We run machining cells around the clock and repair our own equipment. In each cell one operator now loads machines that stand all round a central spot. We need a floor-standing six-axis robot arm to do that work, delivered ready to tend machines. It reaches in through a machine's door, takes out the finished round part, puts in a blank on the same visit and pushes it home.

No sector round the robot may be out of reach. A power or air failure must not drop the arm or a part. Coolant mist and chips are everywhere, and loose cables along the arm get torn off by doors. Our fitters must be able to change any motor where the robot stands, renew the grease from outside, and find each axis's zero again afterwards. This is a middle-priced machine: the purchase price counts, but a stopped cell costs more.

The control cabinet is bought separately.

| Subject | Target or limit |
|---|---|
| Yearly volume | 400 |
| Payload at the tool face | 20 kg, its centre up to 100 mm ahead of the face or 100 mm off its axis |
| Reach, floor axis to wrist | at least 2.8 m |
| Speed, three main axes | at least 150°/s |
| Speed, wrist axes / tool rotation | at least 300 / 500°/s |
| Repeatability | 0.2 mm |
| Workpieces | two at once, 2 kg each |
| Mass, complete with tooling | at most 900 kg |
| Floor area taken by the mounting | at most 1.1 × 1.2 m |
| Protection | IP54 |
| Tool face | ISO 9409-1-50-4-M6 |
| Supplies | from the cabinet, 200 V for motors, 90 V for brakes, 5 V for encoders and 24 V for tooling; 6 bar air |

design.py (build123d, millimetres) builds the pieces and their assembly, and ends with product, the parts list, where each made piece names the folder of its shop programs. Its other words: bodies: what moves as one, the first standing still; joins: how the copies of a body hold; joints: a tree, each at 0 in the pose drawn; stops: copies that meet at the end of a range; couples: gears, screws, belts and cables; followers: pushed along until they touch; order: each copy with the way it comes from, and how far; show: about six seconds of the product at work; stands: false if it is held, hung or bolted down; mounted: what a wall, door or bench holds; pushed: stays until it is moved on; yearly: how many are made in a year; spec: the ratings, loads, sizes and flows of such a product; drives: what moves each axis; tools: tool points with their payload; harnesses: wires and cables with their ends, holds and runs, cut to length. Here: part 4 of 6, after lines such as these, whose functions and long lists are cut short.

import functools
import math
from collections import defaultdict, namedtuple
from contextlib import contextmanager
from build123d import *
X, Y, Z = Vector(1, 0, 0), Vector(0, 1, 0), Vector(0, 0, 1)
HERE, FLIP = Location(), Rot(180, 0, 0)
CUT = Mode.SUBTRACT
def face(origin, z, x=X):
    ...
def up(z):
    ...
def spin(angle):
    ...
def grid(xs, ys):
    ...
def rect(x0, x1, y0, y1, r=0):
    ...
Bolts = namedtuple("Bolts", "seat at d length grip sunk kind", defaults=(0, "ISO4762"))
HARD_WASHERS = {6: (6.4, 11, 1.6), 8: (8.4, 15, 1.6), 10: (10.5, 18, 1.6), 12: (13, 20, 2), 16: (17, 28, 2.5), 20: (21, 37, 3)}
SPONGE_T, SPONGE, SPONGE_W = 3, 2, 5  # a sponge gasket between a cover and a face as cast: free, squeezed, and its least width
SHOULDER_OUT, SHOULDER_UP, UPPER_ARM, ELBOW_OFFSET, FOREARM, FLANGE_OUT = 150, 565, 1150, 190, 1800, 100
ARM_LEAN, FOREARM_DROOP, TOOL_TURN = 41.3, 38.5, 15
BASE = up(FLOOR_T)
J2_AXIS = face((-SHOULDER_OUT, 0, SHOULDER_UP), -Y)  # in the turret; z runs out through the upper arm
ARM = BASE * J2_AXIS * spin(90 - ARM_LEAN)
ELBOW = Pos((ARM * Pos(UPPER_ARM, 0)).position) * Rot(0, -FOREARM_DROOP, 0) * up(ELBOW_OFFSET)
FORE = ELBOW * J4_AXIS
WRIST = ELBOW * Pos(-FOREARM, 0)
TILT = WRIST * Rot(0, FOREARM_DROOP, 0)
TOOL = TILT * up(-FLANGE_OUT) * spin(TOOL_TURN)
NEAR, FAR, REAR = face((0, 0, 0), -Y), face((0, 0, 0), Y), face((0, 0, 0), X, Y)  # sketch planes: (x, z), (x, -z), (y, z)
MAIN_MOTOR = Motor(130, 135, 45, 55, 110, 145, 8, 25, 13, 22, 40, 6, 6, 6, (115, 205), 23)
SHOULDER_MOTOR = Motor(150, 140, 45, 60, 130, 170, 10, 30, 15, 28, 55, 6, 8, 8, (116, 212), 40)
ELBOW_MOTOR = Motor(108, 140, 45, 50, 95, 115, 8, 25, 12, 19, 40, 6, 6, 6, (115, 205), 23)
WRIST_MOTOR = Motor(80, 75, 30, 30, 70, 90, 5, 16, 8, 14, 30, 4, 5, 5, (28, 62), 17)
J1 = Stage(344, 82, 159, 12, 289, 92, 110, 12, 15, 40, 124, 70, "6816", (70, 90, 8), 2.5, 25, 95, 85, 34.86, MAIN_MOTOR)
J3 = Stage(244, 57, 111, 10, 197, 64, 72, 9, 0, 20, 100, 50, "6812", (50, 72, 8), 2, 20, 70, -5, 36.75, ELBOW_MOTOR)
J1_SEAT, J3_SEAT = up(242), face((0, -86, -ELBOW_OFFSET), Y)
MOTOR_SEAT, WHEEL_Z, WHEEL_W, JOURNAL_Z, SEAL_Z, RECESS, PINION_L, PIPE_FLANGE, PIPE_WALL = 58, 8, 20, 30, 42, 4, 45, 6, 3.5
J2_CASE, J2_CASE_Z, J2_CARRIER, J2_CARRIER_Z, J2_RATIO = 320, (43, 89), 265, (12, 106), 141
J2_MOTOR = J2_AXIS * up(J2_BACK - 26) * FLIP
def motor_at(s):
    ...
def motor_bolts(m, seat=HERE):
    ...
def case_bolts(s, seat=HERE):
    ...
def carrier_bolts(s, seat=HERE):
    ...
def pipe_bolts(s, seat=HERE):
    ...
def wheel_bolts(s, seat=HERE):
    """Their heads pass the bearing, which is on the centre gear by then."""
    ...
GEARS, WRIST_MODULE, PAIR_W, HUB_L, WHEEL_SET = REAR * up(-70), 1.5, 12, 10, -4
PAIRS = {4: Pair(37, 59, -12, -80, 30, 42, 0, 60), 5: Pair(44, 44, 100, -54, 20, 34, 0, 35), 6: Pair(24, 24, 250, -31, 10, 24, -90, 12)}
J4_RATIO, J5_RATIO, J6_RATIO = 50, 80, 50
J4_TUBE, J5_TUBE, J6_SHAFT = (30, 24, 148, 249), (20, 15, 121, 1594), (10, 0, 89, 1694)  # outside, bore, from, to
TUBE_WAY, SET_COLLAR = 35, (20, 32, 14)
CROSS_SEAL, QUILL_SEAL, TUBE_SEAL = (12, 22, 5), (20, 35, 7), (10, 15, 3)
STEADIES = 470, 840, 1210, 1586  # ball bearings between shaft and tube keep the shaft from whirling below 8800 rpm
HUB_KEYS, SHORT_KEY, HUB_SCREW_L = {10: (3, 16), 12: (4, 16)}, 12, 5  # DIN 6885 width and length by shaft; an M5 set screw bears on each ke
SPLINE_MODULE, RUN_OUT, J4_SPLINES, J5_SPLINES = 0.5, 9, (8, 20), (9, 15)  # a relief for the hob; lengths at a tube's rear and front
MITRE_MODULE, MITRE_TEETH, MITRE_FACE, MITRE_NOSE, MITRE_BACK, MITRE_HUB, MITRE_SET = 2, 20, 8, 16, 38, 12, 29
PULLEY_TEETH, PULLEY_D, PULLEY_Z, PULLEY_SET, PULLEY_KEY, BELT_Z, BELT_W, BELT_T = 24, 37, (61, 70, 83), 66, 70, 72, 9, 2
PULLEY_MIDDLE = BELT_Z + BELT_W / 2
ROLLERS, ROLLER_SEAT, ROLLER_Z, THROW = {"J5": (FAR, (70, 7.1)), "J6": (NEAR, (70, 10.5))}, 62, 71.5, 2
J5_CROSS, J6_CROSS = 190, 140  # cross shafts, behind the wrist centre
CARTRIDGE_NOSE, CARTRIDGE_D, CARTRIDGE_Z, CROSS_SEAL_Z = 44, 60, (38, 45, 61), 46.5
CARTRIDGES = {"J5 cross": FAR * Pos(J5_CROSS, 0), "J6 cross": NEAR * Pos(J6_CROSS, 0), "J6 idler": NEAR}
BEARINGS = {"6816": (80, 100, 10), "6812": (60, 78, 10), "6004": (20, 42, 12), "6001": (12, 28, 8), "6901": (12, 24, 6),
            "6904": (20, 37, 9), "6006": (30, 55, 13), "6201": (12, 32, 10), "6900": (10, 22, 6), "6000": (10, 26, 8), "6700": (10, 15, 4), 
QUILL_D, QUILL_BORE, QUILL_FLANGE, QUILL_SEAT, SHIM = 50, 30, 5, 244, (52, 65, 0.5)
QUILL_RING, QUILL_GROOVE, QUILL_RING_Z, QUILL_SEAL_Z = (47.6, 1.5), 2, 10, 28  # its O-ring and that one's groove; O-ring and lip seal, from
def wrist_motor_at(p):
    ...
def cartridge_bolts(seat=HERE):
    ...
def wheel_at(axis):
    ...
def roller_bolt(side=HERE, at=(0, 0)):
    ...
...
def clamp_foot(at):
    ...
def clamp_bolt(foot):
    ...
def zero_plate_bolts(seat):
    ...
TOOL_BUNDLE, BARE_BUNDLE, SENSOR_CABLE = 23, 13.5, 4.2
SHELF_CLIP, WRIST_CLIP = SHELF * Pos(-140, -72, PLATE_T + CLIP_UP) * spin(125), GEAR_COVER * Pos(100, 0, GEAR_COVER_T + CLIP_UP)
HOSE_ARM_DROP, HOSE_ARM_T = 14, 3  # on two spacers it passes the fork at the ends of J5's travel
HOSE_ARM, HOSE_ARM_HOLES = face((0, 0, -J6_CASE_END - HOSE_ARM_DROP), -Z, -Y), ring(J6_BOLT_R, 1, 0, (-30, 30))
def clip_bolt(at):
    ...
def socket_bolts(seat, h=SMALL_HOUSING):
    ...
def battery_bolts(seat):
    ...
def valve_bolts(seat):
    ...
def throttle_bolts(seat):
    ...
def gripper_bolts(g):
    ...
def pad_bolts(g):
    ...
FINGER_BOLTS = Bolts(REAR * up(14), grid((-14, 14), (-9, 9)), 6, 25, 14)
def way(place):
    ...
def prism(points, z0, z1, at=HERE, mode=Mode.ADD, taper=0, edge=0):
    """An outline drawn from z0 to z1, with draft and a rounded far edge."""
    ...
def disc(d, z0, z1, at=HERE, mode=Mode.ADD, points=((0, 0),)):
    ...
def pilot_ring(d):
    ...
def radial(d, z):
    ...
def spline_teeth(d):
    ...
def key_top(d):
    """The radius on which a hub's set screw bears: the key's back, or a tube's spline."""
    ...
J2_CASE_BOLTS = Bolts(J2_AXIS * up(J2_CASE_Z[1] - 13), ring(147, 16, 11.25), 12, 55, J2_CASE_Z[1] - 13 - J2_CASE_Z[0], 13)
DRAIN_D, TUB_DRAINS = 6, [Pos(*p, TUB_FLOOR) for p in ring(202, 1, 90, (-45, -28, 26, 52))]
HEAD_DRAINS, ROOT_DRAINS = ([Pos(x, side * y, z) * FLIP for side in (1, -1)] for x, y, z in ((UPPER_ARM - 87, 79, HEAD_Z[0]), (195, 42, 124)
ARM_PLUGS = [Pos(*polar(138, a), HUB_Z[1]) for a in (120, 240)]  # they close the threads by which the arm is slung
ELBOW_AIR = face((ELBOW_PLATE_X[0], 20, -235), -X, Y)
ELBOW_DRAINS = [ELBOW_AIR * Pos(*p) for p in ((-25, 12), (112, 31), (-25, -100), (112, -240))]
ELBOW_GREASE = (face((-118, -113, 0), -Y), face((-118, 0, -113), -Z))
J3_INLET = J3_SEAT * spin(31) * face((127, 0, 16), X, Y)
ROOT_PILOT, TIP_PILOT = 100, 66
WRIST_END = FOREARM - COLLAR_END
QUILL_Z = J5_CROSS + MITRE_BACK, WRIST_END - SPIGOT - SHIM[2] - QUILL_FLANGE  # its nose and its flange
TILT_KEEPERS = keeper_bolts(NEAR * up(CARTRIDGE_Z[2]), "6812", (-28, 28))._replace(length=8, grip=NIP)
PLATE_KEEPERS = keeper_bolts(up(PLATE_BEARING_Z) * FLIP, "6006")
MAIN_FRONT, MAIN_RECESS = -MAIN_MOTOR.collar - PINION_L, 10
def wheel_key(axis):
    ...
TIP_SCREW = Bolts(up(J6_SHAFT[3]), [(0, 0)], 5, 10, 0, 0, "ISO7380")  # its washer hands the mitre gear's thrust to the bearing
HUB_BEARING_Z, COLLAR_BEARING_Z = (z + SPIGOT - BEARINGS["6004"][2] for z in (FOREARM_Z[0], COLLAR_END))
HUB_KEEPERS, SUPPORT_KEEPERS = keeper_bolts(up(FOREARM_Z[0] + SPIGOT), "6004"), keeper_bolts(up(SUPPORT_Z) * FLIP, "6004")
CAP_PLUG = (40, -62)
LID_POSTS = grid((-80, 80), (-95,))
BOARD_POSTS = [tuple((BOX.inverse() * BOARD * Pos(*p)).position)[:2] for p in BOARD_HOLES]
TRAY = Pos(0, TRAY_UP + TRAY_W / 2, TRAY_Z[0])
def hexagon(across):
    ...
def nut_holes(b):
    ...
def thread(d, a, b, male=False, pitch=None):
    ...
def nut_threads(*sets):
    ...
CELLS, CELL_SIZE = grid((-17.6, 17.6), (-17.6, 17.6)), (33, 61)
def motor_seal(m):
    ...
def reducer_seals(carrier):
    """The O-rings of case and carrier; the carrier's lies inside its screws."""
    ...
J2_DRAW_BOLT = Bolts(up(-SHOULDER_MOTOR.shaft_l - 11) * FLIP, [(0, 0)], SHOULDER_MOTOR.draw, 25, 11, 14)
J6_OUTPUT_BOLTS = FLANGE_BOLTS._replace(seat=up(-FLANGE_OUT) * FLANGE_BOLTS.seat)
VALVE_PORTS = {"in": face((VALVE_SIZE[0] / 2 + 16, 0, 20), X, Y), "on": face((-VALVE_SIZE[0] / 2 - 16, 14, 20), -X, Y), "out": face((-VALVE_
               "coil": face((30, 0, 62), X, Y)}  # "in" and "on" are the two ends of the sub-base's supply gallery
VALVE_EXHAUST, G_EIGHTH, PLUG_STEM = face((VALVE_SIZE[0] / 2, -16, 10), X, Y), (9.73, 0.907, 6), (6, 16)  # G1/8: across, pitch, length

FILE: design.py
def jaw_at(g, side):
    return up(-GRIPPER_H / 2) * Rot(0, 180 * side, 0) * Pos(g.half + STROKE + JAW_T, 0)


def jaw_rods(g, at, play=0, room=0, mode=Mode.ADD):
    end = -JAW_T - STROKE - g.half - 2
    disc(14 + play, end, -JAW_T, at * REAR * Pos(0, 12.5), mode)
    disc(GRIPPER_BORE + play, end - 6 - room, end, at * REAR * Pos(0, 12.5), mode)
    disc(8 + play, end - room, -JAW_T, at * REAR * Pos(20.5, 5), mode)


def gripper_port(x, out=12):
    return face((x, -GRIPPER_W / 2 - out, -GRIPPER_H / 2), -Y)


def make_gripper_body(g):
    with BuildPart() as body:
        prism(rect(-g.half, g.half, -GRIPPER_W / 2, GRIPPER_W / 2, 2), 0, -GRIPPER_H)
        for side, wall_at in enumerate((NEAR, FAR)):
            jaw_rods(g, jaw_at(g, side), 0.06, STROKE, CUT)
            disc(11, GRIPPER_W / 2 - 2, GRIPPER_W / 2, up(-GRIPPER_H / 2) * wall_at, CUT, grid([g.half * k for k in (-0.75, -0.25, 0.25, 0.75)], (-21, 21)))
        nut_holes(gripper_bolts(g._replace(at=HERE)))
        for x in g.ports:
            prism(hexagon(13), -13, 0, gripper_port(x))
    return body.part


def make_gripper_jaw(g):
    with BuildPart() as jaw:
        prism(rect(-25, 25, -28, 28, 3), -JAW_T, 0, REAR)
        nut_holes(FINGER_BOLTS)
        jaw_rods(g, HERE)
    return jaw.part


# ================================================================ where each copy goes, in the order of assembly
AT, BODIES, JOINS, ORDER, BOUGHT = defaultdict(list), defaultdict(list, base=[]), [], [[]], {}
JOINTS, COUPLES, MOTORS = [], [], {}


def spot(at):
    return tuple(round(v, 3) for v in at.position)


def heading(at):
    return tuple(round(v, 6) for v in way(at))


def buy(name, sold_as, finish="bright steel", grams=None, material="steel", threads=()):
    BOUGHT[name] = {"bought": sold_as, "finish": finish, "material": material, **({"grams": grams} if grams else {}), **({"threads": threads} if threads else {})}
    return name


def copy(name, body, at):
    AT[name].append(at)
    BODIES[body].append(f"{name}-{len(AT[name])}")
    return BODIES[body][-1]


def put(copies, along=None, travel=60, **more):
    """One step of the order: the copies come in against the z of `along`."""
    ORDER[-1].append({"put": copies, **({"from": heading(along), "travel": travel} if along and ORDER[-1] and not more else {}), **more})
    return copies


def fit(name, body, at, along=None, travel=60, on=None, how="press"):
    """Keys, dowels, pins and seals go in tight, but all except the keys are drawn at their seats' size"""
    [made] = put([copy(name, body, at)], along or at, travel)
    if on:
        JOINS.append([made, on, how])
    return made

@contextmanager
def aside(name, along=None, travel=200, **more):
    ORDER.append([])
    yield
    steps = ORDER.pop()
    ORDER[-1].append({"group": name, "steps": steps})
    put([f"@{name}"], along, travel, **more)


SCREWS = {}


def screw(b, frame, body, **way_in):
    """Screws are of class 12.9, button heads 10.9; medium threadlocker locks them and seals their threads."""
    name = f"{'Cap' if b.kind == 'ISO4762' else 'Button'} screw M{b.d}x{b.length}"
    SCREWS[name], BOUGHT[name] = (b.kind, b.d, b.length), {"bought": f"{b.kind} M{b.d}x{b.length}", "finish": "blackened steel"}
    return put([copy(name, body, frame * b.seat * Pos(*p)) for p in b.at], frame * b.seat, b.length + b.sunk + 5, **way_in)


def screw_in_scoops(b):
    """The forearm's screws are laid into their scoops from the side, pair by pair."""
    for pair in zip(b.at[::2], b.at[1::2]):
        out = (FORE * b.seat * Pos(Vector(pair[0]) + Vector(pair[1]))).position - (FORE * b.seat).position
        screw_on_washers(b._replace(at=pair), FORE, "forearm", path=[tuple(way(FORE * b.seat) * (b.length + 2)), tuple(out)])


def bolt_on(name, body, frame, at, b, travel=60, **way_in):
    [made] = put([copy(name, body, frame * at)], frame * b.seat, travel, **way_in)
    screw(b, frame, body, **way_in)
    return made


def cover_on(name, body, frame, at, b, travel=60, **way_in):
    """A cover on its sponge gasket, which is stuck to it beforehand."""
    with aside(f"{name.lower()} with gasket", frame * b.seat, travel, **way_in):
        fit(f"{name} gasket", body, frame * at * up(-SPONGE_T), frame * at * FLIP, on=fit(name, body, frame * at), how="glue")
    screw(b, frame, body, **way_in)


WASHERS = {"Wide washer": ("washer ISO 7093 M5", (5.3, 15, 1)), "Bonded seal": ("bonded seal M6", (6.7, 11, 1)),
           **{f"Hard washer M{d}": (f"washer ISO {7089 if d == 20 else 7092} M{d}, 300 HV", size) for d, size in HARD_WASHERS.items()}}


def screw_on_washers(b, frame, body, washer=None, **way_in):
    washer = washer or f"Hard washer M{b.d}"
    sold_as, size = WASHERS[washer]
    put([copy(buy(washer, sold_as), body, frame * b.seat * Pos(*p)) for p in b.at], frame * b.seat, 20, **way_in)
    screw(b._replace(seat=b.seat * up(size[2])), frame, body, **way_in)


def key_in(body, at, d, z, shaft, length=None):
    width, length = HUB_KEYS[d][0], length or HUB_KEYS[d][1]
    fit(buy(f"Hub key {width}x{length}", f"parallel key DIN 6885 A {width} x {width} x {length}, tight in shaft and hub"), body, at * radial(d, z), travel=10, on=shaft)


def key_thread(bore, hub, z):
    return [thread(5, (key_top(bore), 0, z), (hub / 2, 0, z))]


def set_screw(body, at, bore, z, sunk=0):
    """It keeps a hub from sliding. sunk: how deep in a housing's mouth it lies, where an angled key turns it."""
    BOUGHT["Hub screw"] = {"bought": f"ISO4026 M5x{HUB_SCREW_L}", "finish": "blackened steel"}
    place = at * radial(0, z) * up(key_top(bore) + HUB_SCREW_L)
    put([copy("Hub screw", body, place)], place, 12, **({"path": [tuple(way(place) * 45), tuple(way(at) * sunk)]} if sunk else {}))


def set_collar(z):
    """It holds the outer tube's front bearing against the mitre gear's hub."""
    (bore, d, width), BOUGHT["Set screw"] = SET_COLLAR, {"bought": "ISO4026 M6x6", "finish": "blackened steel"}
    fit(buy("Set collar", "set collar DIN 705 A 20", threads=[thread(6, (bore / 2, 0, width / 2), (d / 2, 0, width / 2))]), "J5 tube", FORE * up(z), FORE, 400)
    fit("Set screw", "J5 tube", FORE * radial(d, z + width / 2), travel=12)


def bearing(name, at, housing, shaft, along, travel=80):
    """housing and shaft are (body, copy). Rings that are a push fit, on and in the long drive shafts, count as pressed too"""
    kind = "angular-contact ball bearing {} B, matched for light preload" if name[0] == "7" else "ball bearing {}, sealed both sides"
    sold_as = f"{kind.format(name)}, {' x '.join(map(str, BEARINGS[name]))}"
    rings = [copy(buy(f"Bearing {name} {side}", sold_as), body, at) for side, (body, _) in (("outer", housing), ("inner", shaft))]
    JOINS.extend([r, mate, "press"] for r, (_, mate) in zip(rings, (housing, shaft)) if mate)
    return put(rings, along, travel)


def input_bearings(axis, unit, at, *bodies):
    """The two on which a wrist reducer's input shaft comes from its maker."""
    for z, body, part in zip(INPUT_BEARINGS[axis], bodies, ("case", "output")):
        for side, on, mate in (("outer", body, part), ("inner", f"{axis} input", "input")):
            JOINS.append([copy(buy(f"{axis} reducer bearing {side}", unit), on, at * up(z)), f"{axis} reducer {mate}-1", "press"])
            yield JOINS[-1][0]


def lip_seal(name, size, body, at, along, housing, travel=80):
    fit(buy(name, "radial shaft seal {} x {} x {} NBR".format(*size), "black rubber", material="rubber NBR"), body, at, along, travel, housing)


O_RINGS = {}


def o_ring(size, body, sealing_face):
    """Into the groove or recess of a face, whose z points out of its piece."""
    name = "O-ring {}x{}".format(*size)
    O_RINGS[name], BOUGHT[name] = size, {"bought": "ORING {}x{}".format(*size), "finish": "black rubber", "material": "rubber NBR"}
    fit(name, body, sealing_face * up(-0.4 * size[1]), travel=100)


def screw_plug(body, at):
    fit(buy("Screw plug", "screw plug M10 x 8, coated with thread sealant", "blackened steel", threads=[thread(10, (0, 0, 0), (0, 0, -8), True)]), body, at, travel=15)


def drain_plug(body, at, casting):
    fit(buy("Drain plug", "porous vent plug of sintered polyethylene, 6.2 x 6, to press into a 6 hole", "black plastic", material="HDPE"), body, at * up(-DRAIN_D), travel=20, on=casting)


def buffer(name, size, grams, body, at):
    fit(buy(name, "rubber buffer {} x {} with M{} stud".format(*size), "black rubber", grams, "rubber NBR", [thread(size[2], (0, 0, 0), (0, 0, -10), True)]), body, at, travel=20)


def pipe_in(axis, s, at, body, travel):
    """A hollow stage's cable pipe, with a guard in each mouth."""
    o_ring(pilot_ring(s.pipe), body, at * carrier_bolts(s).seat)
    with aside(f"{axis} pipe", at * FLIP, travel):
        pipe = fit(f"{axis} cable pipe", body, at)
        for mouth in (up(MOTOR_SEAT - 2), pipe_bolts(s).seat):
            fit(f"{axis} pipe guard", body, at * mouth, on=pipe)
    screw(pipe_bolts(s), at, body)


def hinge(name, on, moves, at, **more):
    JOINTS.append({"name": name, "type": "hinge", "on": on, "moves": moves, "at": spot(at), "axis": heading(at), **more})


def follows(name, on, at, drive, between, **how):
    """A shaft of a drive train: its own hinge, and what turns with it."""
    hinge(name, on, name, at)
    COUPLES.append({"follows": name, "drive": drive, "between": between, **how})


# Each winding's back-EMF, torque per ampere x speed / 1.73, stays under 190 V between lines at its top speed.
MOTOR_DATA = {"Main": (MAIN_MOTOR, "2.7 kW, 12 N m and 16 A at stall, 46 N m peak, 4000 rpm", (8200, 2300, 500, 3000)),
              "Shoulder": (SHOULDER_MOTOR, "4.5 kW, 26 N m and 35 A at stall, 76 N m peak, 4200 rpm", (13000, 3800, 600, 5200)),
              "Elbow": (ELBOW_MOTOR, "2.7 kW, 11.5 N m and 16 A at stall, 30 N m peak, 4000 rpm", (5200, 1300, 400, 1900)),
              "Wrist": (WRIST_MOTOR, "750 W, 2.4 N m and 4.8 A at stall, 7.2 N m peak, 6000 rpm", (1900, 700, 150, 650))}


def motor(axis, kind, body, at, turn, gear, front=0, draw_l=0):
    """On the bench: a servo motor with its O-ring, key, input gear and draw bolt."""
    m, rating, grams = MOTOR_DATA[kind]
    sold_as, rotor, shaft = f"AC servo motor 200 V {rating}, with 90 V spring brake and absolute encoder", f"{axis} rotor", at * spin(turn)
    parts = put([copy(buy(f"{kind} motor stator", sold_as, "black paint", grams[0]), body, at), copy(buy(f"{kind} motor brake", sold_as, "black paint", grams[1]), body, at),
                 copy(buy(f"{kind} motor encoder", sold_as, "#c0281e plastic", grams[2], "PBT-GF30"), body, at),
                 copy(buy(f"{kind} motor rotor", sold_as, grams=grams[3], threads=[thread(m.draw, (0, 0, -m.shaft_l), (0, 0, 18 - m.shaft_l))]), rotor, shaft)])
    MOTORS[axis] = (m, at, parts)
    o_ring(motor_seal(m), body, at * FLIP)
    fit(buy(f"{kind} motor key", f"parallel key DIN 6885 {m.key} x {m.key} x {m.shaft_l - m.collar - 6}"), rotor, shaft, shaft * REAR, 20, parts[3])
    made = fit(gear, rotor, shaft, at * FLIP, 100)
    if front:
        fit(buy(f"{kind} end washer", f"thick washer {m.draw}.4 x {m.shaft + 6} x 3"), rotor, shaft * up(front) * FLIP)
    screw(Bolts(up(front - 3) * FLIP, [(0, 0)], m.draw, draw_l, 3) if front else J2_DRAW_BOLT, shaft, rotor)
    return made


def hollow_stage(axis, s, at, housing, body, fixed, turn, sold_as, grams):
    """The bearing is pressed onto the bare centre gear, and that is screwed to the reducer; as the reducer goes into the casting that carries the motor,
    the outer ring slides into its seat. turn: the carrier's place, as at is the case's."""
    sun, out = f"{axis} input", at * FLIP
    lip_seal(f"{axis} pipe seal", s.seal, body, at * up(SEAL_Z), out, housing)
    with aside(f"{axis} reducer", out):
        _, carrier, drive = put([copy(buy(f"{axis} reducer case", sold_as, "black paint", grams[0]), body, at),
                                 copy(buy(f"{axis} reducer carrier", sold_as, "blackened steel", grams[1], threads=nut_threads(carrier_bolts(s))), fixed, turn),
                                 copy(buy(f"{axis} reducer input", sold_as, grams=grams[2], threads=nut_threads(wheel_bolts(s))), sun, at * spin(s.angle))])
        with aside(f"{axis} centre gear with bearing", at, 60):
            bearing(s.bearing, at * up(JOURNAL_Z), (body, None), (sun, fit(f"{axis} centre gear", sun, at * spin(s.angle))), at)
        screw(wheel_bolts(s), at * spin(s.angle), sun)
        o_ring(reducer_seals(s.carrier)[0], body, at)
        o_ring(reducer_seals(s.carrier)[1], fixed, at * up(-s.carrier_l) * FLIP)
    screw(case_bolts(s), at, body)
    follows(sun, body, at * up(JOURNAL_Z), axis, [drive, carrier], ratio=s.ratio, unit=True)


def stage_motor(axis, kind, s, at, body, sockets, **way_in):
    place = at * motor_at(s) * spin(sockets)
    with aside(f"{axis} motor", **way_in):
        gear = motor(axis, kind, body, place, s.angle + 180 + 180 / s.pinion - sockets, f"{axis} pinion", MAIN_FRONT + MAIN_RECESS, 16)
    screw(motor_bolts(s.motor), place, body)
    follows(f"{axis} rotor", body, place, f"{axis} input", [gear, f"{axis} centre gear-1"], ratio=-s.wheel / s.pinion)


CLAMPED = {}


def clamp(name, body, frame, foot, **way_in):
    """A rubber-lined clamp of the arm's harness, and its screw."""
    d = J1_BUNDLE if name in ("base", "tub") else ARM_BUNDLE
    at = foot * up(d / 2 + 2)
    [made] = put([copy(buy(f"Cable clamp {d}", f"rubber-lined P-clip {d} x 12", "zinc steel"), body, frame * at)], frame * foot, 8, **way_in)
    screw(clamp_bolt(foot), frame, body)
    CLAMPED[name] = made, frame * at * FAR


def bracket(name, body, **way_in):
    frame, at = BRACKETS[name]
    kind, foot = ("Elbow bracket", at * clamp_foot(ELBOW_CLAMP_AT)) if name == "elbow" else ("Cable bracket", at * clamp_foot(CLAMP_AT))
    BOUGHT["Clamp nut"] = {"bought": "ISO4032 M5"}
    with aside(f"{name} bracket", frame * at, 100, **way_in):
        fit(kind, body, frame * at)
        clamp(name, body, frame, foot)
        fit("Clamp nut", body, frame * foot * Pos(CLAMP_SCREW, 0, -SHEET_T) * FLIP, travel=10)
    screw(bracket_bolts(name), frame, body)


def zero_plate(body, frame):
    bolt_on("Zero plate", body, frame, ZERO_PLATES[body], zero_plate_bolts(ZERO_PLATES[body]), 20)


def through_wall(name, body, at, t):
    """A gland or bulkhead fitting and its lock nut."""
    d, length, sold_as = {"Cable gland": (GLAND_D, 10, "cable gland M20 x 1.5"), "Sensor gland": (SENSOR_GLAND_D, 10, "cable gland M12 x 1.5"),
                          "Air bulkhead": (AIR_D, 20, "bulkhead push-in fitting M16 x 1.5 for 6 mm hose")}[name]
    made = fit(buy(name, sold_as, "nickel", material="brass", threads=[thread(d, (0, 0, 0), (0, 0, -length), True, 1.5)]), body, at, travel=30)
    fit(buy(f"Lock nut M{d}", f"lock nut M{d} x 1.5", "nickel", material="brass", threads=[thread(d, (0, 0, 0), (0, 0, 5), pitch=1.5)]), body, at * up(-t) * FLIP, travel=22)
    return made


SOCKETS = {"Bulkhead socket": (SMALL_HOUSING, 220, "heavy-duty bulkhead housing size 10 B with 42-pole crimp insert, 10 A 250 V, to 2.5 mm2"),
           "Power socket": (POWER_HOUSING, 420, "heavy-duty bulkhead housing size 24 B with a frame for six crimp modules and two leading earth contacts: "
                                                "three of 3 x 40 A to 10 mm2, two of 6 x 16 A, one of 12 x 10 A")}


def bulkhead_socket(name, body, at, length=10):
    housing, grams, sold_as = SOCKETS[name]
    return bolt_on(buy(name, sold_as, "grey paint", grams, "aluminium"), body, at, HERE, socket_bolts(HERE, housing)._replace(length=length))


def mitre_gear(body, at, bore, shaft):
    drive = f"bore {bore} with keyway" if bore in HUB_KEYS else f"bore broached to order for an involute spline of {spline_teeth(bore)} teeth, module {SPLINE_MODULE}"
    name = buy(f"Mitre gear {bore}", f"hardened mitre bevel gear with ground, crowned teeth, module 2, 20 teeth, {drive}", threads=key_thread(bore, bore + MITRE_HUB, MITRE_SET))
    if bore in HUB_KEYS:
        key_in(body, at, bore, MITRE_SET, shaft)
    made = fit(name, body, at, at * FLIP)
    set_screw(body, at, bore, MITRE_SET)
    return made


def pulley(kind, body, at, shaft):
    key_z, key_l, hub, screw_z = (PULLEY_MIDDLE - 0.5, SHORT_KEY, PULLEY_D - 4, PULLEY_MIDDLE) if kind == "Hubless" else (PULLEY_KEY, None, 24, PULLEY_SET)
    key_in(body, at, 12, key_z, shaft, key_l)
    made = fit(buy(f"{kind} pulley", f"{kind.lower()} timing pulley HTD 5M, 24 teeth, 9 wide, bore 12 with keyway", threads=key_thread(12, hub, screw_z),
                   **({} if kind == "Hubless" else {"finish": "aluminium", "material": "aluminium"})), body, at)
    set_screw(body, at, 12, screw_z)
    return made


def cartridge(shaft, body, frame):
    """A cross shaft in its cartridge, with a mitre gear inside and a pulley outside; the flange is bedded in sealant."""
    at = frame * CARTRIDGES[shaft]
    in_mesh = at * spin(180 / MITRE_TEETH)
    with aside(shaft, at, 120):
        housing = fit("Cartridge", body, at)
        if body == "tilt":  # the J5 support bearing is pressed onto the bare cartridge
            bearing("6812", WRIST * NEAR * up(CARTRIDGE_Z[2] - BEARINGS["6812"][2]), ("forearm", "Wrist housing-1"), (body, housing), at)
        lip_seal("Cross shaft seal", CROSS_SEAL, body, at * up(CROSS_SEAL_Z), at * FLIP, housing)
        with aside(f"{shaft} shaft with bearing", at, 80):
            made = fit("Cross shaft", shaft, in_mesh)
            bearing("6001", at * up(CARTRIDGE_Z[2] - BEARINGS["6001"][2]), (body, housing), (shaft, made), at)
        bearing("6001", at * up(CARTRIDGE_Z[0]), (body, housing), (shaft, made), at * FLIP)
        wheels = mitre_gear(shaft, in_mesh, 12, made), pulley("Flanged" if body == "forearm" else "Plain", shaft, in_mesh, made)
    screw(cartridge_bolts(), at, body)
    return wheels


hinge("J1", "base", "turret", BASE * J1_SEAT * up(-J1.case_l / 2), range=[-180, 180])
hinge("J2", "turret", "upper arm", ARM * up(sum(J2_CASE_Z) / 2), range=[ARM_LEAN - 90, ARM_LEAN + 135])
hinge("J3", "upper arm", "elbow", ELBOW * J3_SEAT * up(-J3.case_l / 2), range=[ARM_LEAN + FOREARM_DROOP + a for a in J3_TRAVEL])
hinge("J4", "elbow", "forearm", FORE * up(J4_BEARING_Z + 10), range=[-200, 200])
hinge("J5", "forearm", "tilt", WRIST * FAR, range=[90 - FOREARM_DROOP - 140, 90 - FOREARM_DROOP + 140])
hinge("J6", "tilt", "hand", TILT * FLIP * up(J6_CASE_END - 5), range=[-450 + TOOL_TURN, 450 + TOOL_TURN])

# ---------------------------------------------------------------- base and J1, built on a turning stand
fit("Floor plate", "base", HERE)
with aside("swivel", HERE, 300):
    fit("Turret", "turret", BASE)
    hollow_stage("J1", J1, BASE * J1_SEAT, "Turret-1", "turret", "base", BASE * J1_SEAT,
                 "hollow cycloidal reducer size 200C, 34.86 to 1, 1960 N m, with angular-contact main bearings and lip seal", (17000, 36000, 2600))
    bolt_on("Stop dog", "turret", BASE, HERE, DOG_BOLTS)
    with aside("pedestal", FLIP, 300):
        fit("Base", "base", BASE)
        bracket("base", "base")
        for port in (BASE_PLUG, J1_OUTLET):
            screw_plug("base", BASE * port)
        zero_plate("base", BASE)
        screw_on_washers(FRAME_EARTH, BASE, "base")
        STOP = BASE * Pos(STOP_PIVOT) * spin(STOP_SWING)
        fit("Stop lever", "stop", STOP)
        fit("Stop sleeve", "stop", STOP * Pos(STOP_ARM, 0, STOP_T))
        screw_on_washers(Bolts(up(STOP_T + STOP_PIN[1]), [(STOP_ARM, 0)], 20, 55, STOP_PIN[1]), STOP, "stop")
        fit("Hard washer M20", "base", STOP * up(PIVOT_L - HARD_WASHERS[20][2]))
        fit(buy("Stop pivot", "shoulder screw ISO 7379 20 x 25, M16", "blackened steel", threads=[thread(PIVOT_THREAD[0], (0, 0, 0), (0, 0, -PIVOT_THREAD[1]), True)]), "base", STOP)
        put([copy(buy("Eye bolt", "eye bolt DIN 580 M16", "zinc steel", threads=[thread(16, (0, 0, 0), (0, 0, -EYES.length), True)]), "base", BASE * EYES.seat * Pos(*p)) for p in EYES.at], HERE)
    screw_on_washers(carrier_bolts(J1, J1_SEAT), BASE, "base")
    pipe_in("J1", J1, BASE * J1_SEAT, "base", 320)
screw_on_washers(BASE_BOLTS, BASE, "base")
hinge("stop", "base", "stop", STOP, range=[-2 * STOP_SWING, 0])
clamp("tub", "turret", *CLAMP_PADS["tub"])
bracket("channel", "turret")
cover_on("Turret hatch", "turret", BASE, HATCH, HATCH_BOLTS)
for port in TUB_DRAINS:
    drain_plug("turret", BASE * port, "Turret-1")
for port in (J1_INLET, J2_INLET):
    screw_plug("turret", BASE * port)
stage_motor("J1", "Main", J1, BASE * J1_SEAT, "turret", 0, path=[(0, 0, 56), (0, 400, 0)])
for seat_at in BUFFERS:
    buffer("Buffer", J2_BUFFER, 70, "turret", BASE * seat_at)

# ---------------------------------------------------------------- J2 and the upper arm
J2_REDUCER = "cycloidal reducer size 320E, 141 to 1, 3136 N m, with angular-contact main bearings and lip seal"
with aside("J2 reducer", ARM, 300):
    put([copy(buy("J2 reducer case", J2_REDUCER, "black paint", 10500), "turret", BASE * J2_AXIS),
         copy(buy("J2 reducer carrier", J2_REDUCER, "blackened steel", 33100, threads=nut_threads(HUB_BOLTS, HUB_BIG_BOLTS)), "upper arm", ARM)])
    o_ring(reducer_seals(J2_CARRIER)[0], "turret", ARM * up(J2_CASE_Z[0]) * FLIP)
    o_ring(reducer_seals(J2_CARRIER)[1], "upper arm", ARM * up(J2_CARRIER_Z[1]))
screw(J2_CASE_BOLTS, BASE, "turret")
BOUGHT["Hub dowel"] = {"bought": "ISO2338 {}x{}".format(*HUB_DOWEL)}
fit("Hub dowel", "upper arm", ARM * Pos(*HUB_DOWEL_AT, J2_CARRIER_Z[1] - HUB_DOWEL[1] / 2), on="J2 reducer carrier-1")
fit("Upper arm", "upper arm", ARM, travel=300)
screw_on_washers(HUB_BOLTS, ARM, "upper arm")
screw_on_washers(HUB_BIG_BOLTS, ARM, "upper arm")
for port in (*HEAD_DRAINS, *ROOT_DRAINS):
    drain_plug("upper arm", ARM * port * up(-DRAIN_D), "Upper arm-1")
bracket("arm", "upper arm", path=[tuple(way(ARM) * 5), tuple(way(ARM * REAR) * -30), tuple(way(ARM) * 100)])  # it passes the window's middle
clamp("head", "upper arm", *CLAMP_PADS["head"], path=[tuple(way(ARM) * 4), tuple(way(ARM * REAR) * 50), tuple(way(ARM) * 100)])
zero_plate("upper arm", ARM)
for port in (*ARM_PLUGS, J2_OUTLET, J3_OUTLET):
    screw_plug("upper arm", ARM * port)
with aside("J2 motor", BASE * J2_MOTOR, 400):
    motor("J2", "Shoulder", "turret", BASE * J2_MOTOR * spin(90), 0, buy("J2 reducer input gear", J2_REDUCER, grams=700))
screw(motor_bolts(SHOULDER_MOTOR, J2_MOTOR), BASE, "turret")
follows("J2 rotor", "turret", BASE * J2_MOTOR, "J2", ["J2 reducer input gear-1", "J2 reducer carrier-1"], ratio=-J2_RATIO, unit=True)

# ---------------------------------------------------------------- the elbow with J3 and the wrist's motors
with aside("elbow unit", FAR, 300):
    fit("Elbow housing", "elbow", ELBOW)
    hollow_stage("J3", J3, ELBOW * J3_SEAT, "Elbow housing-1", "elbow", "upper arm", ARM * J3_IN_ARM,
                 "hollow cycloidal reducer size 120C, 36.75 to 1, 1176 N m, with angular-contact main bearings and lip seal", (7000, 11500, 1800))
    bracket("elbow", "elbow")
    for port in ELBOW_DRAINS:
        drain_plug("elbow", ELBOW * port, "Elbow housing-1")
    for seat_at in J3_BUFFERS:
        buffer("Elbow buffer", J3_BUFFER, 25, "elbow", ELBOW * seat_at)
    ELBOW_SOCKET, ELBOW_AIR_PORT = bulkhead_socket("Bulkhead socket", "elbow", ELBOW * USER_SOCKET, 12), through_wall("Air bulkhead", "elbow", ELBOW * ELBOW_AIR, 12)
    for axis, pair in PAIRS.items():
        place = ELBOW * wrist_motor_at(pair) * spin(pair.turn)
        with aside(f"J{axis} motor", place, 300):
            motor(f"J{axis}", "Wrist", "elbow", place, pair.angle * (1 + pair.wheel / pair.pinion) + 180 + 180 / pair.pinion - pair.turn, f"J{axis} pinion", pair.front, pair.draw_l)
        screw(motor_bolts(WRIST_MOTOR), place, "elbow")
    stage_motor("J3", "Elbow", J3, ELBOW * J3_SEAT, "elbow", 270, along=FAR, travel=300)
    for port in (*ELBOW_GREASE, J3_INLET):
        screw_plug("elbow", ELBOW * port)
screw_on_washers(carrier_bolts(J3, J3_IN_ARM), ARM, "upper arm")
pipe_in("J3", J3, ARM * J3_IN_ARM, "upper arm", 260)

# ---------------------------------------------------------------- wrist, forearm and J4, built on a bench from the tip back
BACK = FORE * FLIP
BOUGHT["Output dowel"], BOUGHT["Flange dowel"] = {"bought": "ISO2338 6x12"}, {"bought": "ISO2338 6x16"}


def wheel_on(axis, body):
    at = ELBOW * wheel_at(axis)
    if PAIRS[axis].bore in HUB_KEYS:
        key_in(body, at, PAIRS[axis].bore, wheel_key(axis), f"J{axis} drive tube-1")
    fit(f"J{axis} wheel", body, at)
    set_screw(body, at, PAIRS[axis].bore, WHEEL_SET, 30 * (axis == 4))
    return at


o_ring(pilot_ring(NOSE_PILOT), "elbow", FORE * up(NOSE_END))

with aside("forearm unit", FORE, 300):
    fit("Wrist housing", "forearm", WRIST)
    o_ring(pilot_ring(TIP_PILOT), "forearm", WRIST * REAR * up(WRIST_END))
    o_ring(pilot_ring(J5_UNIT), "forearm", WRIST * FAR * up(J5_SEAT))
    fit(buy("Quill shim", "pack of shim rings DIN 988 {} x {}, {} thick".format(*SHIM)), "forearm", WRIST * REAR * up(QUILL_Z[1] - SHIM[2]))
    with aside("drive tubes", BACK, 500):
        fit("J5 drive tube", "J5 tube", FORE)
        set_collar(FOREARM - QUILL_Z[0] - BEARINGS["6004"][2] - SET_COLLAR[2])
        bearing("6004", WRIST * REAR * up(QUILL_Z[0]), ("forearm", "Quill-1"), ("J5 tube", "J5 drive tube-1"), FORE)
        with aside("quill with seals", BACK, 1500):
            lip_seal("Quill seal", QUILL_SEAL, "forearm", WRIST * REAR * up(QUILL_Z[0] + QUILL_SEAL_Z), FORE, fit("Quill", "forearm", WRIST * REAR))
            o_ring(QUILL_RING, "forearm", WRIST * REAR * up(QUILL_Z[0] + QUILL_RING_Z - 0.4 * QUILL_RING[1]) * FLIP)
        J5_MITRE = mitre_gear("J5 tube", WRIST * REAR * up(J5_CROSS), J5_TUBE[0], "J5 drive tube-1")
        with aside("inner tube", BACK, 1600):
            fit("J6 drive tube", "J6 tube", FORE)
            for z in STEADIES:  # each is fixed on the shaft with retaining compound
                _, inner = bearing("6700", FORE * up(z), ("J5 tube", "J5 drive tube-1"), ("J6 tube", None), FORE, J6_SHAFT[3] - z + 10)
                JOINS.append([inner, "J6 drive tube-1", "glue"])
        lip_seal("Tube seal", TUBE_SEAL, "J5 tube", FORE * up(J5_TUBE[3]) * FLIP, FORE, "J5 drive tube-1", 120)
        J6_MITRE = mitre_gear("J6 tube", WRIST * REAR * up(J6_CROSS), J6_SHAFT[0], "J6 drive tube-1")
        fit("Tube spacer", "J6 tube", WRIST * REAR * up(FORK_ROOT + 10), FORE)
    fit("Quill shim", "forearm", WRIST * REAR * up(QUILL_Z[1] + QUILL_FLANGE), travel=1200)
    bearing("6900", WRIST * REAR * up(FORK_ROOT + 4), ("forearm", "Wrist housing-1"), ("J6 tube", "J6 drive tube-1"), FORE, 160)
    screw_on_washers(TIP_SCREW, FORE, "J6 tube", "Wide washer")
    for port in WRIST_GREASE:
        screw_plug("forearm", WRIST * port)
    fit(buy("Sealing cap", "sealing cap 22 x 7 NBR", "black rubber", material="rubber NBR"), "forearm", WRIST * REAR * up(FORK_ROOT + 4), FORE, 160, "Wrist housing-1")
    J5_WHEELS, J6_WHEELS = cartridge("J5 cross", "forearm", WRIST), cartridge("J6 cross", "forearm", WRIST)
    with aside("tilt unit", TILT * FLIP, 250):
        fit("Tilt housing", "tilt", TILT)
        for port in TILT_GREASE:
            screw_plug("tilt", TILT * port)
        o_ring(pilot_ring(J6_PILOT), "tilt", TILT * FLIP * up(TILT_END))
        with aside("J6 reducer", TILT * FLIP, 80):
            unit = "strain wave reducer unit size 20, 50 to 1, 25 N m, with input shaft on two ball bearings, crossed roller output bearing and lip seal"
            put([copy(buy("J6 reducer case", unit, "blackened steel", 780), "tilt", TILT),
                 copy(buy("J6 reducer output", unit, grams=470, threads=nut_threads(J6_OUTPUT_BOLTS)), "hand", TILT * spin(TOOL_TURN)),
                 copy(buy("J6 reducer input", unit, grams=130), "J6 input", TILT), *input_bearings("J6", unit, TILT * FLIP, "tilt", "hand")])
            J6_LAST_MITRE = mitre_gear("J6 input", TILT * FLIP, 12, "J6 reducer input-1")
        screw(J6_UNIT_BOLTS._replace(at=[p for p in J6_UNIT_BOLTS.at if p[1] < 1]), TILT, "tilt")
        put([copy(buy("Hose arm spacer", f"spacer sleeve 4.3 x 8 x {HOSE_ARM_DROP}", "blackened steel"), "tilt", TILT * HOSE_ARM * Pos(*p, -HOSE_ARM_DROP)) for p in HOSE_ARM_HOLES], TILT * HOSE_ARM, 30)
        bolt_on("Hose arm", "tilt", TILT, HOSE_ARM, J6_UNIT_BOLTS._replace(seat=HOSE_ARM * up(HOSE_ARM_T), at=HOSE_ARM_HOLES, length=50))
        with aside("tool flange with dowels", TOOL * FLIP, 60):
            fit("Tool flange", "hand", TOOL)
            fit("Output dowel", "hand", TOOL * J6_DOWEL * up(-6), travel=20, on="Tool flange-1")
            fit("Flange dowel", "hand", TOOL * Pos(FLANGE_R, 0, -FLANGE_DOWEL_OUT), TOOL * FLIP, on="Tool flange-1")
        screw(FLANGE_BOLTS, TOOL, "hand")
    fit("Output dowel", "tilt", TILT * J5_DOWEL * up(-6), on="Tilt housing-1")  # ram and anvil reach it through the fork's two open cheeks
    with aside("J5 reducer", WRIST * FAR, 100):
        unit = "flat strain wave reducer unit size 25, 80 to 1, 44 N m, with input shaft on two ball bearings, crossed roller output bearing and lip seal"
        put([copy(buy("J5 reducer case", unit, "blackened steel", 560), "forearm", WRIST),
             copy(buy("J5 reducer output", unit, grams=330, threads=nut_threads(J5_OUTPUT_BOLTS)), "tilt", TILT), copy(buy("J5 reducer input", unit, grams=150), "J5 input", WRIST),
             *input_bearings("J5", unit, WRIST * FAR, "forearm", "tilt")])
        J5_PULLEY = pulley("Hubless", "J5 input", WRIST * FAR, "J5 reducer input-1")
    screw(J5_UNIT_BOLTS, WRIST, "forearm")
    screw(J5_OUTPUT_BOLTS, TILT, "tilt")
    lip_seal("Tilt seal", TILT_SEAL, "forearm", WRIST * NEAR * up(CHEEK_NEAR[0] + TILT_SEAL[2]) * FLIP, WRIST * NEAR, "Wrist housing-1")
    IDLER_WHEELS = cartridge("J6 idler", "tilt", TILT)
    screw_on_washers(TILT_KEEPERS, WRIST, "forearm", "Wide washer")
    for (axis, (side, p)), centres in zip(ROLLERS.items(), (J5_CROSS, J6_CROSS)):
        belt = buy(f"{axis} belt", f"timing belt HTD {2 * centres + 5 * (PULLEY_TEETH + 2)}-5M-9", "black rubber", material="rubber CR")
        put([copy(belt, "forearm", WRIST * side * up(BELT_Z))], in_place="threaded")  # an endless belt, slipped slack over the flanged pulley and then the plain one
        with aside(f"{axis} tensioner", WRIST * side, 40):
            post = fit("Belt eccentric", "forearm", WRIST * side * Pos(*p))
            bearing("6201", WRIST * side * Pos(*p, ROLLER_Z), (f"{axis} roller", None), ("forearm", post), WRIST * side)
        screw_on_washers(roller_bolt(side, p), WRIST, "forearm", "Wide washer")
    fit("Gear cover gasket", "forearm", WRIST * GEAR_FACE)
    bolt_on("Gear cover", "forearm", WRIST, GEAR_COVER, GEAR_COVER_BOLTS)
    cover_on("Belt cover", "forearm", WRIST, BELT_COVER, BELT_COVER_BOLTS)
    cover_plug = buy("Cover plug", "screw plug M8 x 4, coated with thread sealant", "blackened steel", threads=[thread(COVER_PLUG[0], (0, 0, 0), (0, 0, -COVER_PLUG[1]), True)])
    put([copy(cover_plug, "forearm", WRIST * GEAR_COVER * Pos(*p, GEAR_COVER_T)) for p in COVER_PLUGS], WRIST * GEAR_COVER, 15)
    with aside("collar with bearing", BACK, 1200):
        bearing("6004", FORE * up(COLLAR_BEARING_Z), ("forearm", fit("Collar", "forearm", FORE)), ("J5 tube", "J5 drive tube-1"), FORE)
    screw(COLLAR_BOLTS, FORE, "forearm")
    with aside("forearm tube", BACK, 1200):
        fit("Forearm", "forearm", FORE)
        with aside("middle support", BACK, 500):
            bearing("6004", FORE * up(SUPPORT_Z), ("forearm", fit("Shaft support", "forearm", FORE * up(SUPPORT_Z))), ("J5 tube", "J5 drive tube-1"), BACK)
            screw_on_washers(SUPPORT_KEEPERS, FORE, "forearm", "Wide washer")
        screw_on_washers(SUPPORT_BOLTS[0], FORE, "forearm", "Bonded seal")
        o_ring(pilot_ring(ROOT_PILOT), "forearm", FORE * up(FOREARM_Z[0]) * FLIP)
        o_ring(pilot_ring(TIP_PILOT), "forearm", FORE * up(FOREARM_Z[1]))
    screw_in_scoops(TIP_BOLTS)
    with aside("J4 unit", BACK, 400):
        fit("J4 housing", "elbow", FORE)
        for port in J4_GREASE:
            screw_plug("elbow", FORE * port)
        for z in (J4_BEARING_Z, J4_BEARING_Z + BEARINGS["7020"][2]):
            bearing("7020", FORE * up(z), ("elbow", "J4 housing-1"), ("forearm", "J4 hub-1"), FORE)
        o_ring(pilot_ring(BEARINGS["7020"][1]), "elbow", FORE * up(J4_END))
        lip_seal("J4 seal", J4_SEAL, "elbow", FORE * up(J4_END + 1), FORE, bolt_on("J4 retainer", "elbow", FORE, HERE, RETAINER_BOLTS))
        fit("J4 hub", "forearm", FORE)  # pressed in while the housing is empty, against an anvil behind the inner rings
        with aside("J4 reducer", BACK):
            unit = "hollow strain wave reducer unit size 32, 50 to 1, 76 N m"
            put([copy(buy("J4 reducer case", unit, grams=1150), "elbow", FORE), copy(buy("J4 reducer output", unit, grams=1700, threads=nut_threads(J4_HUB_BOLTS)), "forearm", FORE),
                 copy(buy("J4 reducer input", unit, grams=300, threads=key_thread(J4_TUBE[0], J4_INPUT_D, J4_INPUT_SET)), "J4 input", FORE * spin(180))])
            fit("J4 drive tube", "J4 input", FORE, BACK)
            set_screw("J4 input", FORE * spin(180), J4_TUBE[0], J4_INPUT_SET)
        screw(J4_UNIT_BOLTS, FORE, "elbow")
        screw(J4_HUB_BOLTS, FORE, "forearm")
        with aside("gear plate with bearing", BACK, 80):
            bearing("6006", FORE * up(PLATE_BEARING_Z), ("elbow", fit("Gear plate", "elbow", FORE)), ("J4 input", "J4 drive tube-1"), BACK)
            screw_on_washers(PLATE_KEEPERS, FORE, "elbow", "Wide washer")
        screw(GEAR_PLATE_BOLTS, FORE, "elbow")
        bearing("6904", wheel_on(4, "J4 input") * up(PAIR_W - BEARINGS["6904"][2]), ("J4 input", "J4 wheel-1"), ("J5 tube", "J5 drive tube-1"), BACK)
        bearing("6004", FORE * up(HUB_BEARING_Z), ("forearm", "J4 hub-1"), ("J5 tube", "J5 drive tube-1"), FORE)
        screw_on_washers(HUB_KEEPERS, FORE, "forearm", "Wide washer")
    screw_in_scoops(ROOT_BOLTS)
    bearing("6000", wheel_on(5, "J5 tube") * up(PAIR_W - BEARINGS["6000"][2]), ("J5 tube", "J5 wheel-1"), ("J6 tube", "J6 drive tube-1"), BACK)
    wheel_on(6, "J6 tube")
for corner in zip(J4_HOUSING_BOLTS.at[::2], J4_HOUSING_BOLTS.at[1::2]):
    screw_on_washers(J4_HOUSING_BOLTS._replace(at=corner), FORE, "elbow")

# The wrist's trains
# Their tubes ride in the forearm, so the J5 motor turns with J4 as well, and the J6 motor with J4 and J5.
follows("J4 input", "elbow", FORE * up(J4_SEAT) * FLIP, "J4", ["J4 reducer input-1", "J4 reducer output-1"], ratio=J4_RATIO, unit=True)
follows("J5 input", "forearm", WRIST * FAR * up(J5_SEAT), "J5", ["J5 reducer input-1", "J5 reducer output-1"], ratio=-J5_RATIO, unit=True)
follows("J5 cross", "forearm", WRIST * CARTRIDGES["J5 cross"] * up(CARTRIDGE_Z[1]), "J5 input", [J5_WHEELS[1], J5_PULLEY], belt="J5 belt-1")
follows("J5 tube", "forearm", WRIST * REAR * up(J5_CROSS + MITRE_BACK), "J5 cross", [J5_MITRE, J5_WHEELS[0]], ratio=-1)
follows("J6 input", "tilt", TILT * FLIP * up(TILT_END), "J6", ["J6 reducer input-1", "J6 reducer output-1"], ratio=-J6_RATIO, unit=True)
follows("J6 idler", "tilt", TILT * NEAR * up(CARTRIDGE_Z[1]), "J6 input", [IDLER_WHEELS[0], J6_LAST_MITRE], ratio=-1)
follows("J6 cross", "forearm", WRIST * CARTRIDGES["J6 cross"] * up(CARTRIDGE_Z[1]), "J6 idler", [J6_WHEELS[1], IDLER_WHEELS[1]], belt="J6 belt-1")
follows("J6 tube", "forearm", WRIST * REAR * up(FORK_ROOT + 7), "J6 cross", [J6_MITRE, J6_WHEELS[0]], ratio=-1)
for k, ((axis, (side, p)), wheels) in enumerate(zip(ROLLERS.items(), (J5_WHEELS, J6_WHEELS)), 1):
    follows(f"{axis} roller", "forearm", WRIST * side * Pos(*p, BELT_Z + BELT_W / 2), f"{axis} cross", [f"Bearing 6201 outer-{k}", wheels[1]], belt=f"{axis} belt-1", crossed=True)  # it runs on the belt's back
for axis, shaft in ((4, "J4 input"), (5, "J5 tube"), (6, "J6 tube")):
    follows(f"J{axis} rotor", "elbow", ELBOW * wrist_motor_at(PAIRS[axis]), shaft, [f"J{axis} pinion-1", f"J{axis} wheel-1"], ratio=-PAIRS[axis].wheel / PAIRS[axis].pinion)

# ---------------------------------------------------------------- the harness, through the open windows; then the connector panel and the covers
BOUGHT["Duct dowel"] = {"bought": "ISO2338 6x12"}
for p in DUCT_DOWELS:
    fit("Duct dowel", "turret", BASE * DUCT * Pos(*p, -7), travel=20, on="Turret-1")
with aside("duct plate", BASE * DUCT, 80):
    fit("Duct plate", "turret", BASE * DUCT)
    for name, at in (("Duct sleeve", HERE), ("Duct guard", DUCT_WINDOW)):
        fit(name, "turret", BASE * DUCT * at * up(DUCT_T), on="Duct plate-1")
    bracket("duct", "turret")
    fit(buy("V-ring", f"V-ring seal V-{DUCT_EYE}A NBR", "black rubber", material="rubber NBR"), "turret", BASE * DUCT * FLIP, on="Duct sleeve-1")
BEFORE_HARNESS = screw(DUCT_PLATE_BOLTS, BASE, "turret")[-1]
[BASE_EARTH], [DUCT_EARTH], [ARM_EARTH] = (screw(EARTH_BOLTS[name], frame, body) for name, frame, body in (("base", BASE, "base"), ("duct", BASE, "turret"), ("arm", ARM, "upper arm")))
# The post goes in once the plugs have passed the sleeve, and the harness is then laid round it
fit("Loop post", "upper arm", ARM * LOOP_POST, travel=220, on="Upper arm-1")
PANEL_FACE = BASE * PANEL * up(PANEL_T)
with aside("panel", PANEL_FACE, 100):
    fit("Panel gasket", "base", BASE * PANEL * up(-SPONGE_T), BASE * PANEL * FLIP, on=fit("Connector panel", "base", BASE * PANEL), how="glue")
    POWER_SOCKET, SIGNAL_SOCKET = bulkhead_socket("Power socket", "base", PANEL_FACE * POWER_AT), bulkhead_socket("Bulkhead socket", "base", PANEL_FACE * SIGNAL_AT)
    AIR_PORT = through_wall("Air bulkhead", "base", PANEL_FACE * Pos(*AIR_AT), PANEL_T)
    fit(buy("Fuse holder", "panel fuse holder M12 with 5 x 20 fuse 0.5 A", "black plastic", 6, "PA6", [thread(FUSE_D, (0, 0, 0), (0, 0, -12), True, 1.5)]), "base", PANEL_FACE * Pos(*FUSE_AT))
    fit(f"Lock nut M{FUSE_D}", "base", BASE * PANEL * Pos(*FUSE_AT) * FLIP)
    [EARTH_STUD] = screw(Bolts(HERE, [EARTH_AT], 6, 20, PANEL_T), PANEL_FACE, "base")
    BOUGHT["Earth nut"] = {"bought": "ISO4032 M6"}
    for z in (0, -6.2):  # the ring terminal lies between them
        fit("Earth nut", "base", BASE * PANEL * Pos(*EARTH_AT, z) * FLIP)
    BATTERY, holder = PANEL_FACE * Pos(*BATTERY_AT), "panel battery box for 4 D cells, 6 V"
    fit(buy("Battery box", holder, "black plastic", 90, "ABS"), "base", BATTERY)
    put([copy(buy("Cell", "alkaline cell D, 1.5 V", "black paint", 140), "base", BATTERY * Pos(*p, -47)) for p in CELLS], BATTERY, 70)
    bolt_on(buy("Battery cap", f"cap of the {holder}", "black plastic", 40, "ABS"), "base", BATTERY, HERE, battery_bolts(HERE))
screw(PANEL_BOLTS, BASE, "base")
cover_on("Side cover", "base", BASE, SIDE_COVER, SIDE_BOLTS)
cover_on("Channel lid", "turret", BASE, CHANNEL_LID, CHANNEL_LID_BOLTS, path=[(0, 0, 14), (0, -12, 0), (0, 0, 106), (0, -400, 0)])
cover_on("Duct cover", "turret", BASE, DUCT_COVER, DUCT_BOLTS)
cover_on("Shoulder cover", "turret", BASE, SHOULDER_COVER, RIM_BOLTS, 250)
cover_on("Arm cover", "upper arm", ARM, ARM_COVER, ARM_COVER_BOLTS)
cover_on("Elbow cap", "upper arm", ARM, CAP, CAP_BOLTS)
fit(buy("Cap plug", "hole plug 16 mm, flat head 20, panel 0.8 to 3.2", "black plastic", 1, "PA6"), "upper arm", ARM * CAP * Pos(*CAP_PLUG, SHEET_T), on="Elbow cap-1", how="snap")
with aside("elbow cover with seal", FAR, 320):
    strip = buy("Elbow cover seal", f"self-adhesive closed-cell sponge strip {SPONGE_W} x {SPONGE_T}, cut to length", "black rubber", material="foam")
    fit(strip, "elbow", ELBOW, ELBOW * face((0, 0, 0), (-1, -1, -1), (1, -1, 0)), on=fit("Elbow cover", "elbow", ELBOW), how="glue")
screw(ELBOW_COVER_BOLTS[0], ELBOW, "elbow")
screw(ELBOW_COVER_BOLTS[1], ELBOW, "elbow")

# ---------------------------------------------------------------- the user's equipment
bolt_on("Equipment shelf", "elbow", ELBOW, SHELF, SHELF_BOLTS)
with aside("junction box", ELBOW, 150):
    fit("Junction box", "elbow", ELBOW * BOX)
    fit(buy("Box leaf", f"offset leaf of a piano hinge {HINGE_L} long", "light grey paint"), "elbow", ELBOW * LID_HINGE, FAR, 30, "Junction box-1", "weld")
    BOUGHT["Board standoff"] = {"bought": f"STANDOFF M3x{STANDOFF_L}"}
    for p in BOARD_POSTS:
        fit("Board standoff", "elbow", ELBOW * BOX * Pos(*p), ELBOW * FLIP, on="Junction box-1")  # clinched: the sheet flows into a groove under its head
    bolt_on("Terminal board", "elbow", ELBOW * BOARD, HERE, Bolts(up(BOARD_SIZE[2]), BOARD_HOLES, 3, 8, BOARD_SIZE[2]), 120)
    BOX_GLANDS = [through_wall("Sensor gland" if at is GLANDS[-1] else "Cable gland", "elbow", ELBOW * BOX * at, BOX_T) for at in GLANDS]
screw(BOX_BOLTS, ELBOW, "elbow")
port_d, port_pitch, port_l = G_EIGHTH
for at in VALVES:
    sold_as = "3/2 solenoid valve G1/8, normally closed, 24 V 4 W, M12 socket, on a sub-base with through supply, outlet and exhaust, with push-in fittings"
    exhaust = thread(port_d, VALVE_EXHAUST.position, (VALVE_EXHAUST * up(-port_l - 2)).position, pitch=port_pitch)
    bolt_on(buy("Solenoid valve", sold_as, "light grey paint", 380, "aluminium", [exhaust]), "elbow", ELBOW, at, valve_bolts(at))
    silencer = buy("Silencer", "sintered exhaust silencer G1/8", "bronze", material="brass", threads=[thread(port_d, (0, 0, 0), (0, 0, -port_l), True, port_pitch)])
    fit(silencer, "elbow", ELBOW * at * VALVE_EXHAUST, travel=12)
fit(buy("Blanking plug", "blanking plug for a 6 mm push-in fitting", "black plastic", material="PA6"), "elbow", ELBOW * VALVES[-1] * VALVE_PORTS["on"], travel=25, on=f"Solenoid valve-{len(VALVES)}")
bolt_on(buy("Hose clip", "rubber-lined P-clip 23 x 15", "zinc steel"), "elbow", ELBOW, SHELF_CLIP, clip_bolt(SHELF_CLIP))
bolt_on("Hose clip", "forearm", WRIST, WRIST_CLIP, clip_bolt(WRIST_CLIP))
bolt_on("Saddle plate", "forearm", FORE, SADDLE, SADDLE_BOLTS, 30)
put([copy(buy("Tray post", "spacer sleeve 6.6 x 18 x 14", "aluminium", material="aluminium"), "forearm", FORE * FAR * Pos(*p, PAD_TOP)) for p in TRAY_BOLTS.at], FORE * FAR, 30)
bolt_on("Cable tray", "forearm", FORE, TRAY, TRAY_BOLTS)
TRAY_ENDS = FORE * TRAY * FLIP, FORE * TRAY * up(TRAY_Z[1] - TRAY_Z[0])
TRAY_PLUGS = [fit(buy(f"Tray {side} plug", f"cable entry plug for square tube 40 x 2, bore {bore}", "dark grey plastic", 20, "TPE"), "forearm", at, travel=20, on="Cable tray-1")
              for side, bore, at in zip(("inlet", "outlet"), (TOOL_BUNDLE, BARE_BUNDLE), TRAY_ENDS)]
bolt_on("Side plate", "forearm", WRIST, SIDE_PLATE, SIDE_PLATE_BOLTS)

for at in THROTTLES:
    bolt_on(buy("Throttle valve", "pneumatic one-way flow control valve G1/8 with push-in fittings", "#1f5fa8 paint", 260, "aluminium"), "forearm", WRIST, at, throttle_bolts(at))

with aside("hand adapter with dowel", TOOL * FLIP, 60):
    fit("Flange dowel", "hand", TOOL * Pos(FLANGE_R, 0, -ADAPTER_H - 7), TOOL * FLIP, on=fit("Hand adapter", "hand", TOOL))
JAWS = {}
with aside("hand", TOOL * FLIP, 60):
    fit("Hand plate", "hand", TOOL * HAND)
    fit("Pusher arm", "hand", TOOL * HAND, TOOL * FLIP)
    screw(HOOK_BOLTS, TOOL, "hand")
    screw(HOOK_STUDS, TOOL * HAND, "hand")
    for size, g in reversed(GRIPPERS.items()):
        unit = f"pneumatic gripper cylinder with roller-guided parallel jaws, bore {GRIPPER_BORE}, {2 * g.half} long, 10 a jaw, {'double' if g.ports[1:] else 'single'}-acting, with springs that keep it closed with {GRIP} N"
        jaws = {f"{size.lower()} jaw {side + 1}": TOOL * g.at * jaw_at(g, side) for side in (0, 1)}
        housing, *slides = put([copy(buy(f"{size} gripper body", unit, "grey steel", 14 * g.half, "aluminium", nut_threads(gripper_bolts(g._replace(at=HERE)))), "hand", TOOL * g.at),
                                *(copy(buy(f"{size} gripper jaw", unit, "blackened steel", 220, threads=nut_threads(FINGER_BOLTS)), jaw, at) for jaw, at in jaws.items())], TOOL * FLIP)
        screw(gripper_bolts(g), TOOL, "hand")
        for (jaw, at), slide in zip(jaws.items(), slides):
            with aside(jaw, at * REAR, 40):
                fit(f"{size} finger", jaw, at)
                pad = fit("Finger pad", jaw, at * Pos(*g.pad), at * REAR * FLIP, 20)
                for flank in FACINGS:
                    fit("Pad facing", jaw, at * Pos(*g.pad) * flank, travel=20, on=pad, how="glue")
                screw(pad_bolts(g), at, jaw)
            screw(FINGER_BOLTS, at, jaw)
            JOINTS.append({"name": jaw, "type": "slide", "on": "hand", "moves": jaw, "at": spot(at), "axis": heading(at * REAR * FLIP), "range": [0, STROKE]})
            JAWS[jaw] = [housing, slide]
screw(HAND_BOLTS, TOOL, "hand")

post = buy("Lid post", "hexagon standoff M5, male and female", threads=[thread(5, (0, 0, 0), (0, 0, -7), True), thread(5, (0, 0, LID_Z - BOX_T), (0, 0, LID_Z - BOX_T - 12))])
put([copy(post, "elbow", ELBOW * BOX * Pos(*p, BOX_T)) for p in LID_POSTS], ELBOW, 120)
with aside("lid", ELBOW, 60):
    fit(buy("Lid leaf", f"flat leaf of a piano hinge {HINGE_L} long", "light grey paint"), "elbow", ELBOW * LID_HINGE, FAR, 30, fit("Box lid", "elbow", ELBOW * LID), "weld")
    fit("Lid gasket", "elbow", ELBOW * LID * up(BOX_T), on="Box lid-1", how="glue")
fit(buy("Hinge pin", f"hinge pin {HINGE_PIN} x {HINGE_L}, knurled at one end"), "elbow", ELBOW * LID_HINGE * REAR * up(-HINGE_L / 2), travel=HINGE_L + 10, on="Box leaf-1")
screw(Bolts(BOX * up(LID_Z + BOX_T), LID_POSTS, 5, 10, BOX_T), ELBOW, "elbow")

# ================================================================ wiring
# The cabinet, which is left out, holds the servo amplifiers, the brake outputs and the two-channel stop chain that cuts both. Rails:
#   motors    200 V three-phase from one amplifier each, power socket: J1, J3 16 A on 4 mm2 and J2 35 A on 10 mm2 PTFE wire, each in a 40 A module;
#             J4 to J6 4.8 A on 0.75 mm2 in the 16 A modules. Peaks are three to four times that, for under a second
#   brakes    90 V DC, 0.4 A each, the power socket's 10 A module, in the motor's power plug; the springs close them when the stop chain opens
#   encoders  5 V, 0.3 A each, with a serial pair, signal socket, one screened cable to each M12 plug
#   earth     from the power socket's two leading contacts to the panel's stud and to a splice, and from that to the base, the duct plate, the upper arm and each motor
#   backup    6 V from the four cells in the base, through a 0.5 A fuse, looped from encoder to encoder
#   tool      24 V, 0.7 A, signal socket to elbow socket to terminal board: three valve outputs, and two sensor inputs behind a 0.5 A fuse
#   air       6 bar from the panel to the elbow, along the valves' supply gallery to a plug; each valve feeds a gripper port through a throttle, or vents it.
#             Valve 1 opens the wide gripper and valve 2 helps it shut, valve 3 opens the narrow one. Without air or current their springs keep the grip.
# A rubber-lined clamp grips the harness on either side of J1, J2 and J3, untwisted at mid-travel. It is sleeved only where it lies still. Across the joints
# its wires and cables lie loose. At J1 and J3 they twist one by one along the axis. The flat duct leaves too little length for that at J2: there they
# lie in a steep loop, one turn round the post at mid-travel, which the joint winds and unwinds like a coil spring, so that they bend.
FREE = {  # free lengths between the ends and holds
    "power > base": 225, "signal > base": 180, "earth > base": 245, "earth splice > base": 100, "battery > base": 190, "fuse > base": 165, "base earth > base": 165, "arm > arm earth": 150, "air in > base": 185,
    "base > tub": 695, "tub > channel": 565, "channel > duct": 245, "duct > duct earth": 135, "duct > arm": 735, "arm > head": 823, "head > elbow": 460, "elbow > user": 215, "elbow > air out": 295,
    "tub > J1 power": 415, "tub > J1 encoder": 320, "tub > J2 power": 515, "tub > J2 encoder": 480, "elbow > J3 power": 325, "elbow > J3 encoder": 280,
    "elbow > J4 power": 230, "elbow > J4 encoder": 240, "elbow > J5 power": 360, "elbow > J5 encoder": 355, "elbow > J6 power": 325, "elbow > J6 encoder": 320,
    "plug > edge": 560, "edge > gland 4": 235, "edge > gland 5": 275, "gland 4 > supply": 125, "gland 5 > io": 125, "inputs > gland 6": 60, "gland 6 > shelf": 120,
    "output 1 > gland 1": 130, "output 2 > gland 2": 125, "output 3 > gland 3": 125, "gland 1 > coil 1": 455, "gland 2 > coil 2": 465, "gland 3 > coil 3": 760,
    "feed 1 > taped": 365, "taped > inlet 1": 315, "feed 2 > inlet 2": 180, "feed 3 > inlet 3": 205,
    "valve 1 > shelf": 410, "valve 2 > shelf": 520, "valve 3 > shelf": 665, "shelf > tray in": 645, "tray in > tray out": 1025, "tray out > wrist": 165,
    "tray out > throttle in 1": 460, "tray out > throttle in 2": 335, "tray out > throttle in 3": 350, "throttle out 1 > wrist": 360, "throttle out 2 > wrist": 235, "throttle out 3 > wrist": 285,
    "wrist > cover": 86, "cover > tilt": 900, "tilt > hand": 1225, "hand > gripper 1": 140, "hand > gripper 2": 150, "hand > gripper 3": 180, "hand > sensors": 150}


def points(frame, *where):
    return [spot(frame * Pos(*p)) for p in where]


def end(on, by, at, **more):
    return {"on": on, "by": by, "at": spot(at), "out": heading(at), "row": heading(at * REAR), **more}


def hold(at, **how):
    return {**how, "at": spot(at), "along": heading(at)}


def run(start, way_points, stop, **more):
    return {"via": [start, FREE[f"{start} > {stop}"], *way_points, stop], **more}


def hose(start, stop, d, colour="black"):
    return {"kind": f"{colour} PU hose {d}x{ {6: 4, 4: 2.5}[d]}", "d": d, "from": start, "to": stop}


def cable(kind, d, start, stop, cores, amps):
    return {"kind": kind, "d": d, "from": start, "to": stop, "cores": [[net, str(a), str(b), colour, amps] for (net, a, b), colour in zip(cores, ("brown", "blue", "black", "white", "grey", "pink", "red"))]}


TOOL_NETS = ("+24V", "0V", "RO1", "RO2", "RO3", "RI1", "RI2")
BEHIND_SOCKET, BEHIND_BULKHEAD = up(-16) * FLIP, up(-20) * FLIP
TUB_TURN, ELBOW_TURN = (2, 42, 622), (0, 168, -180)  # where the branches turn back behind these two clamps
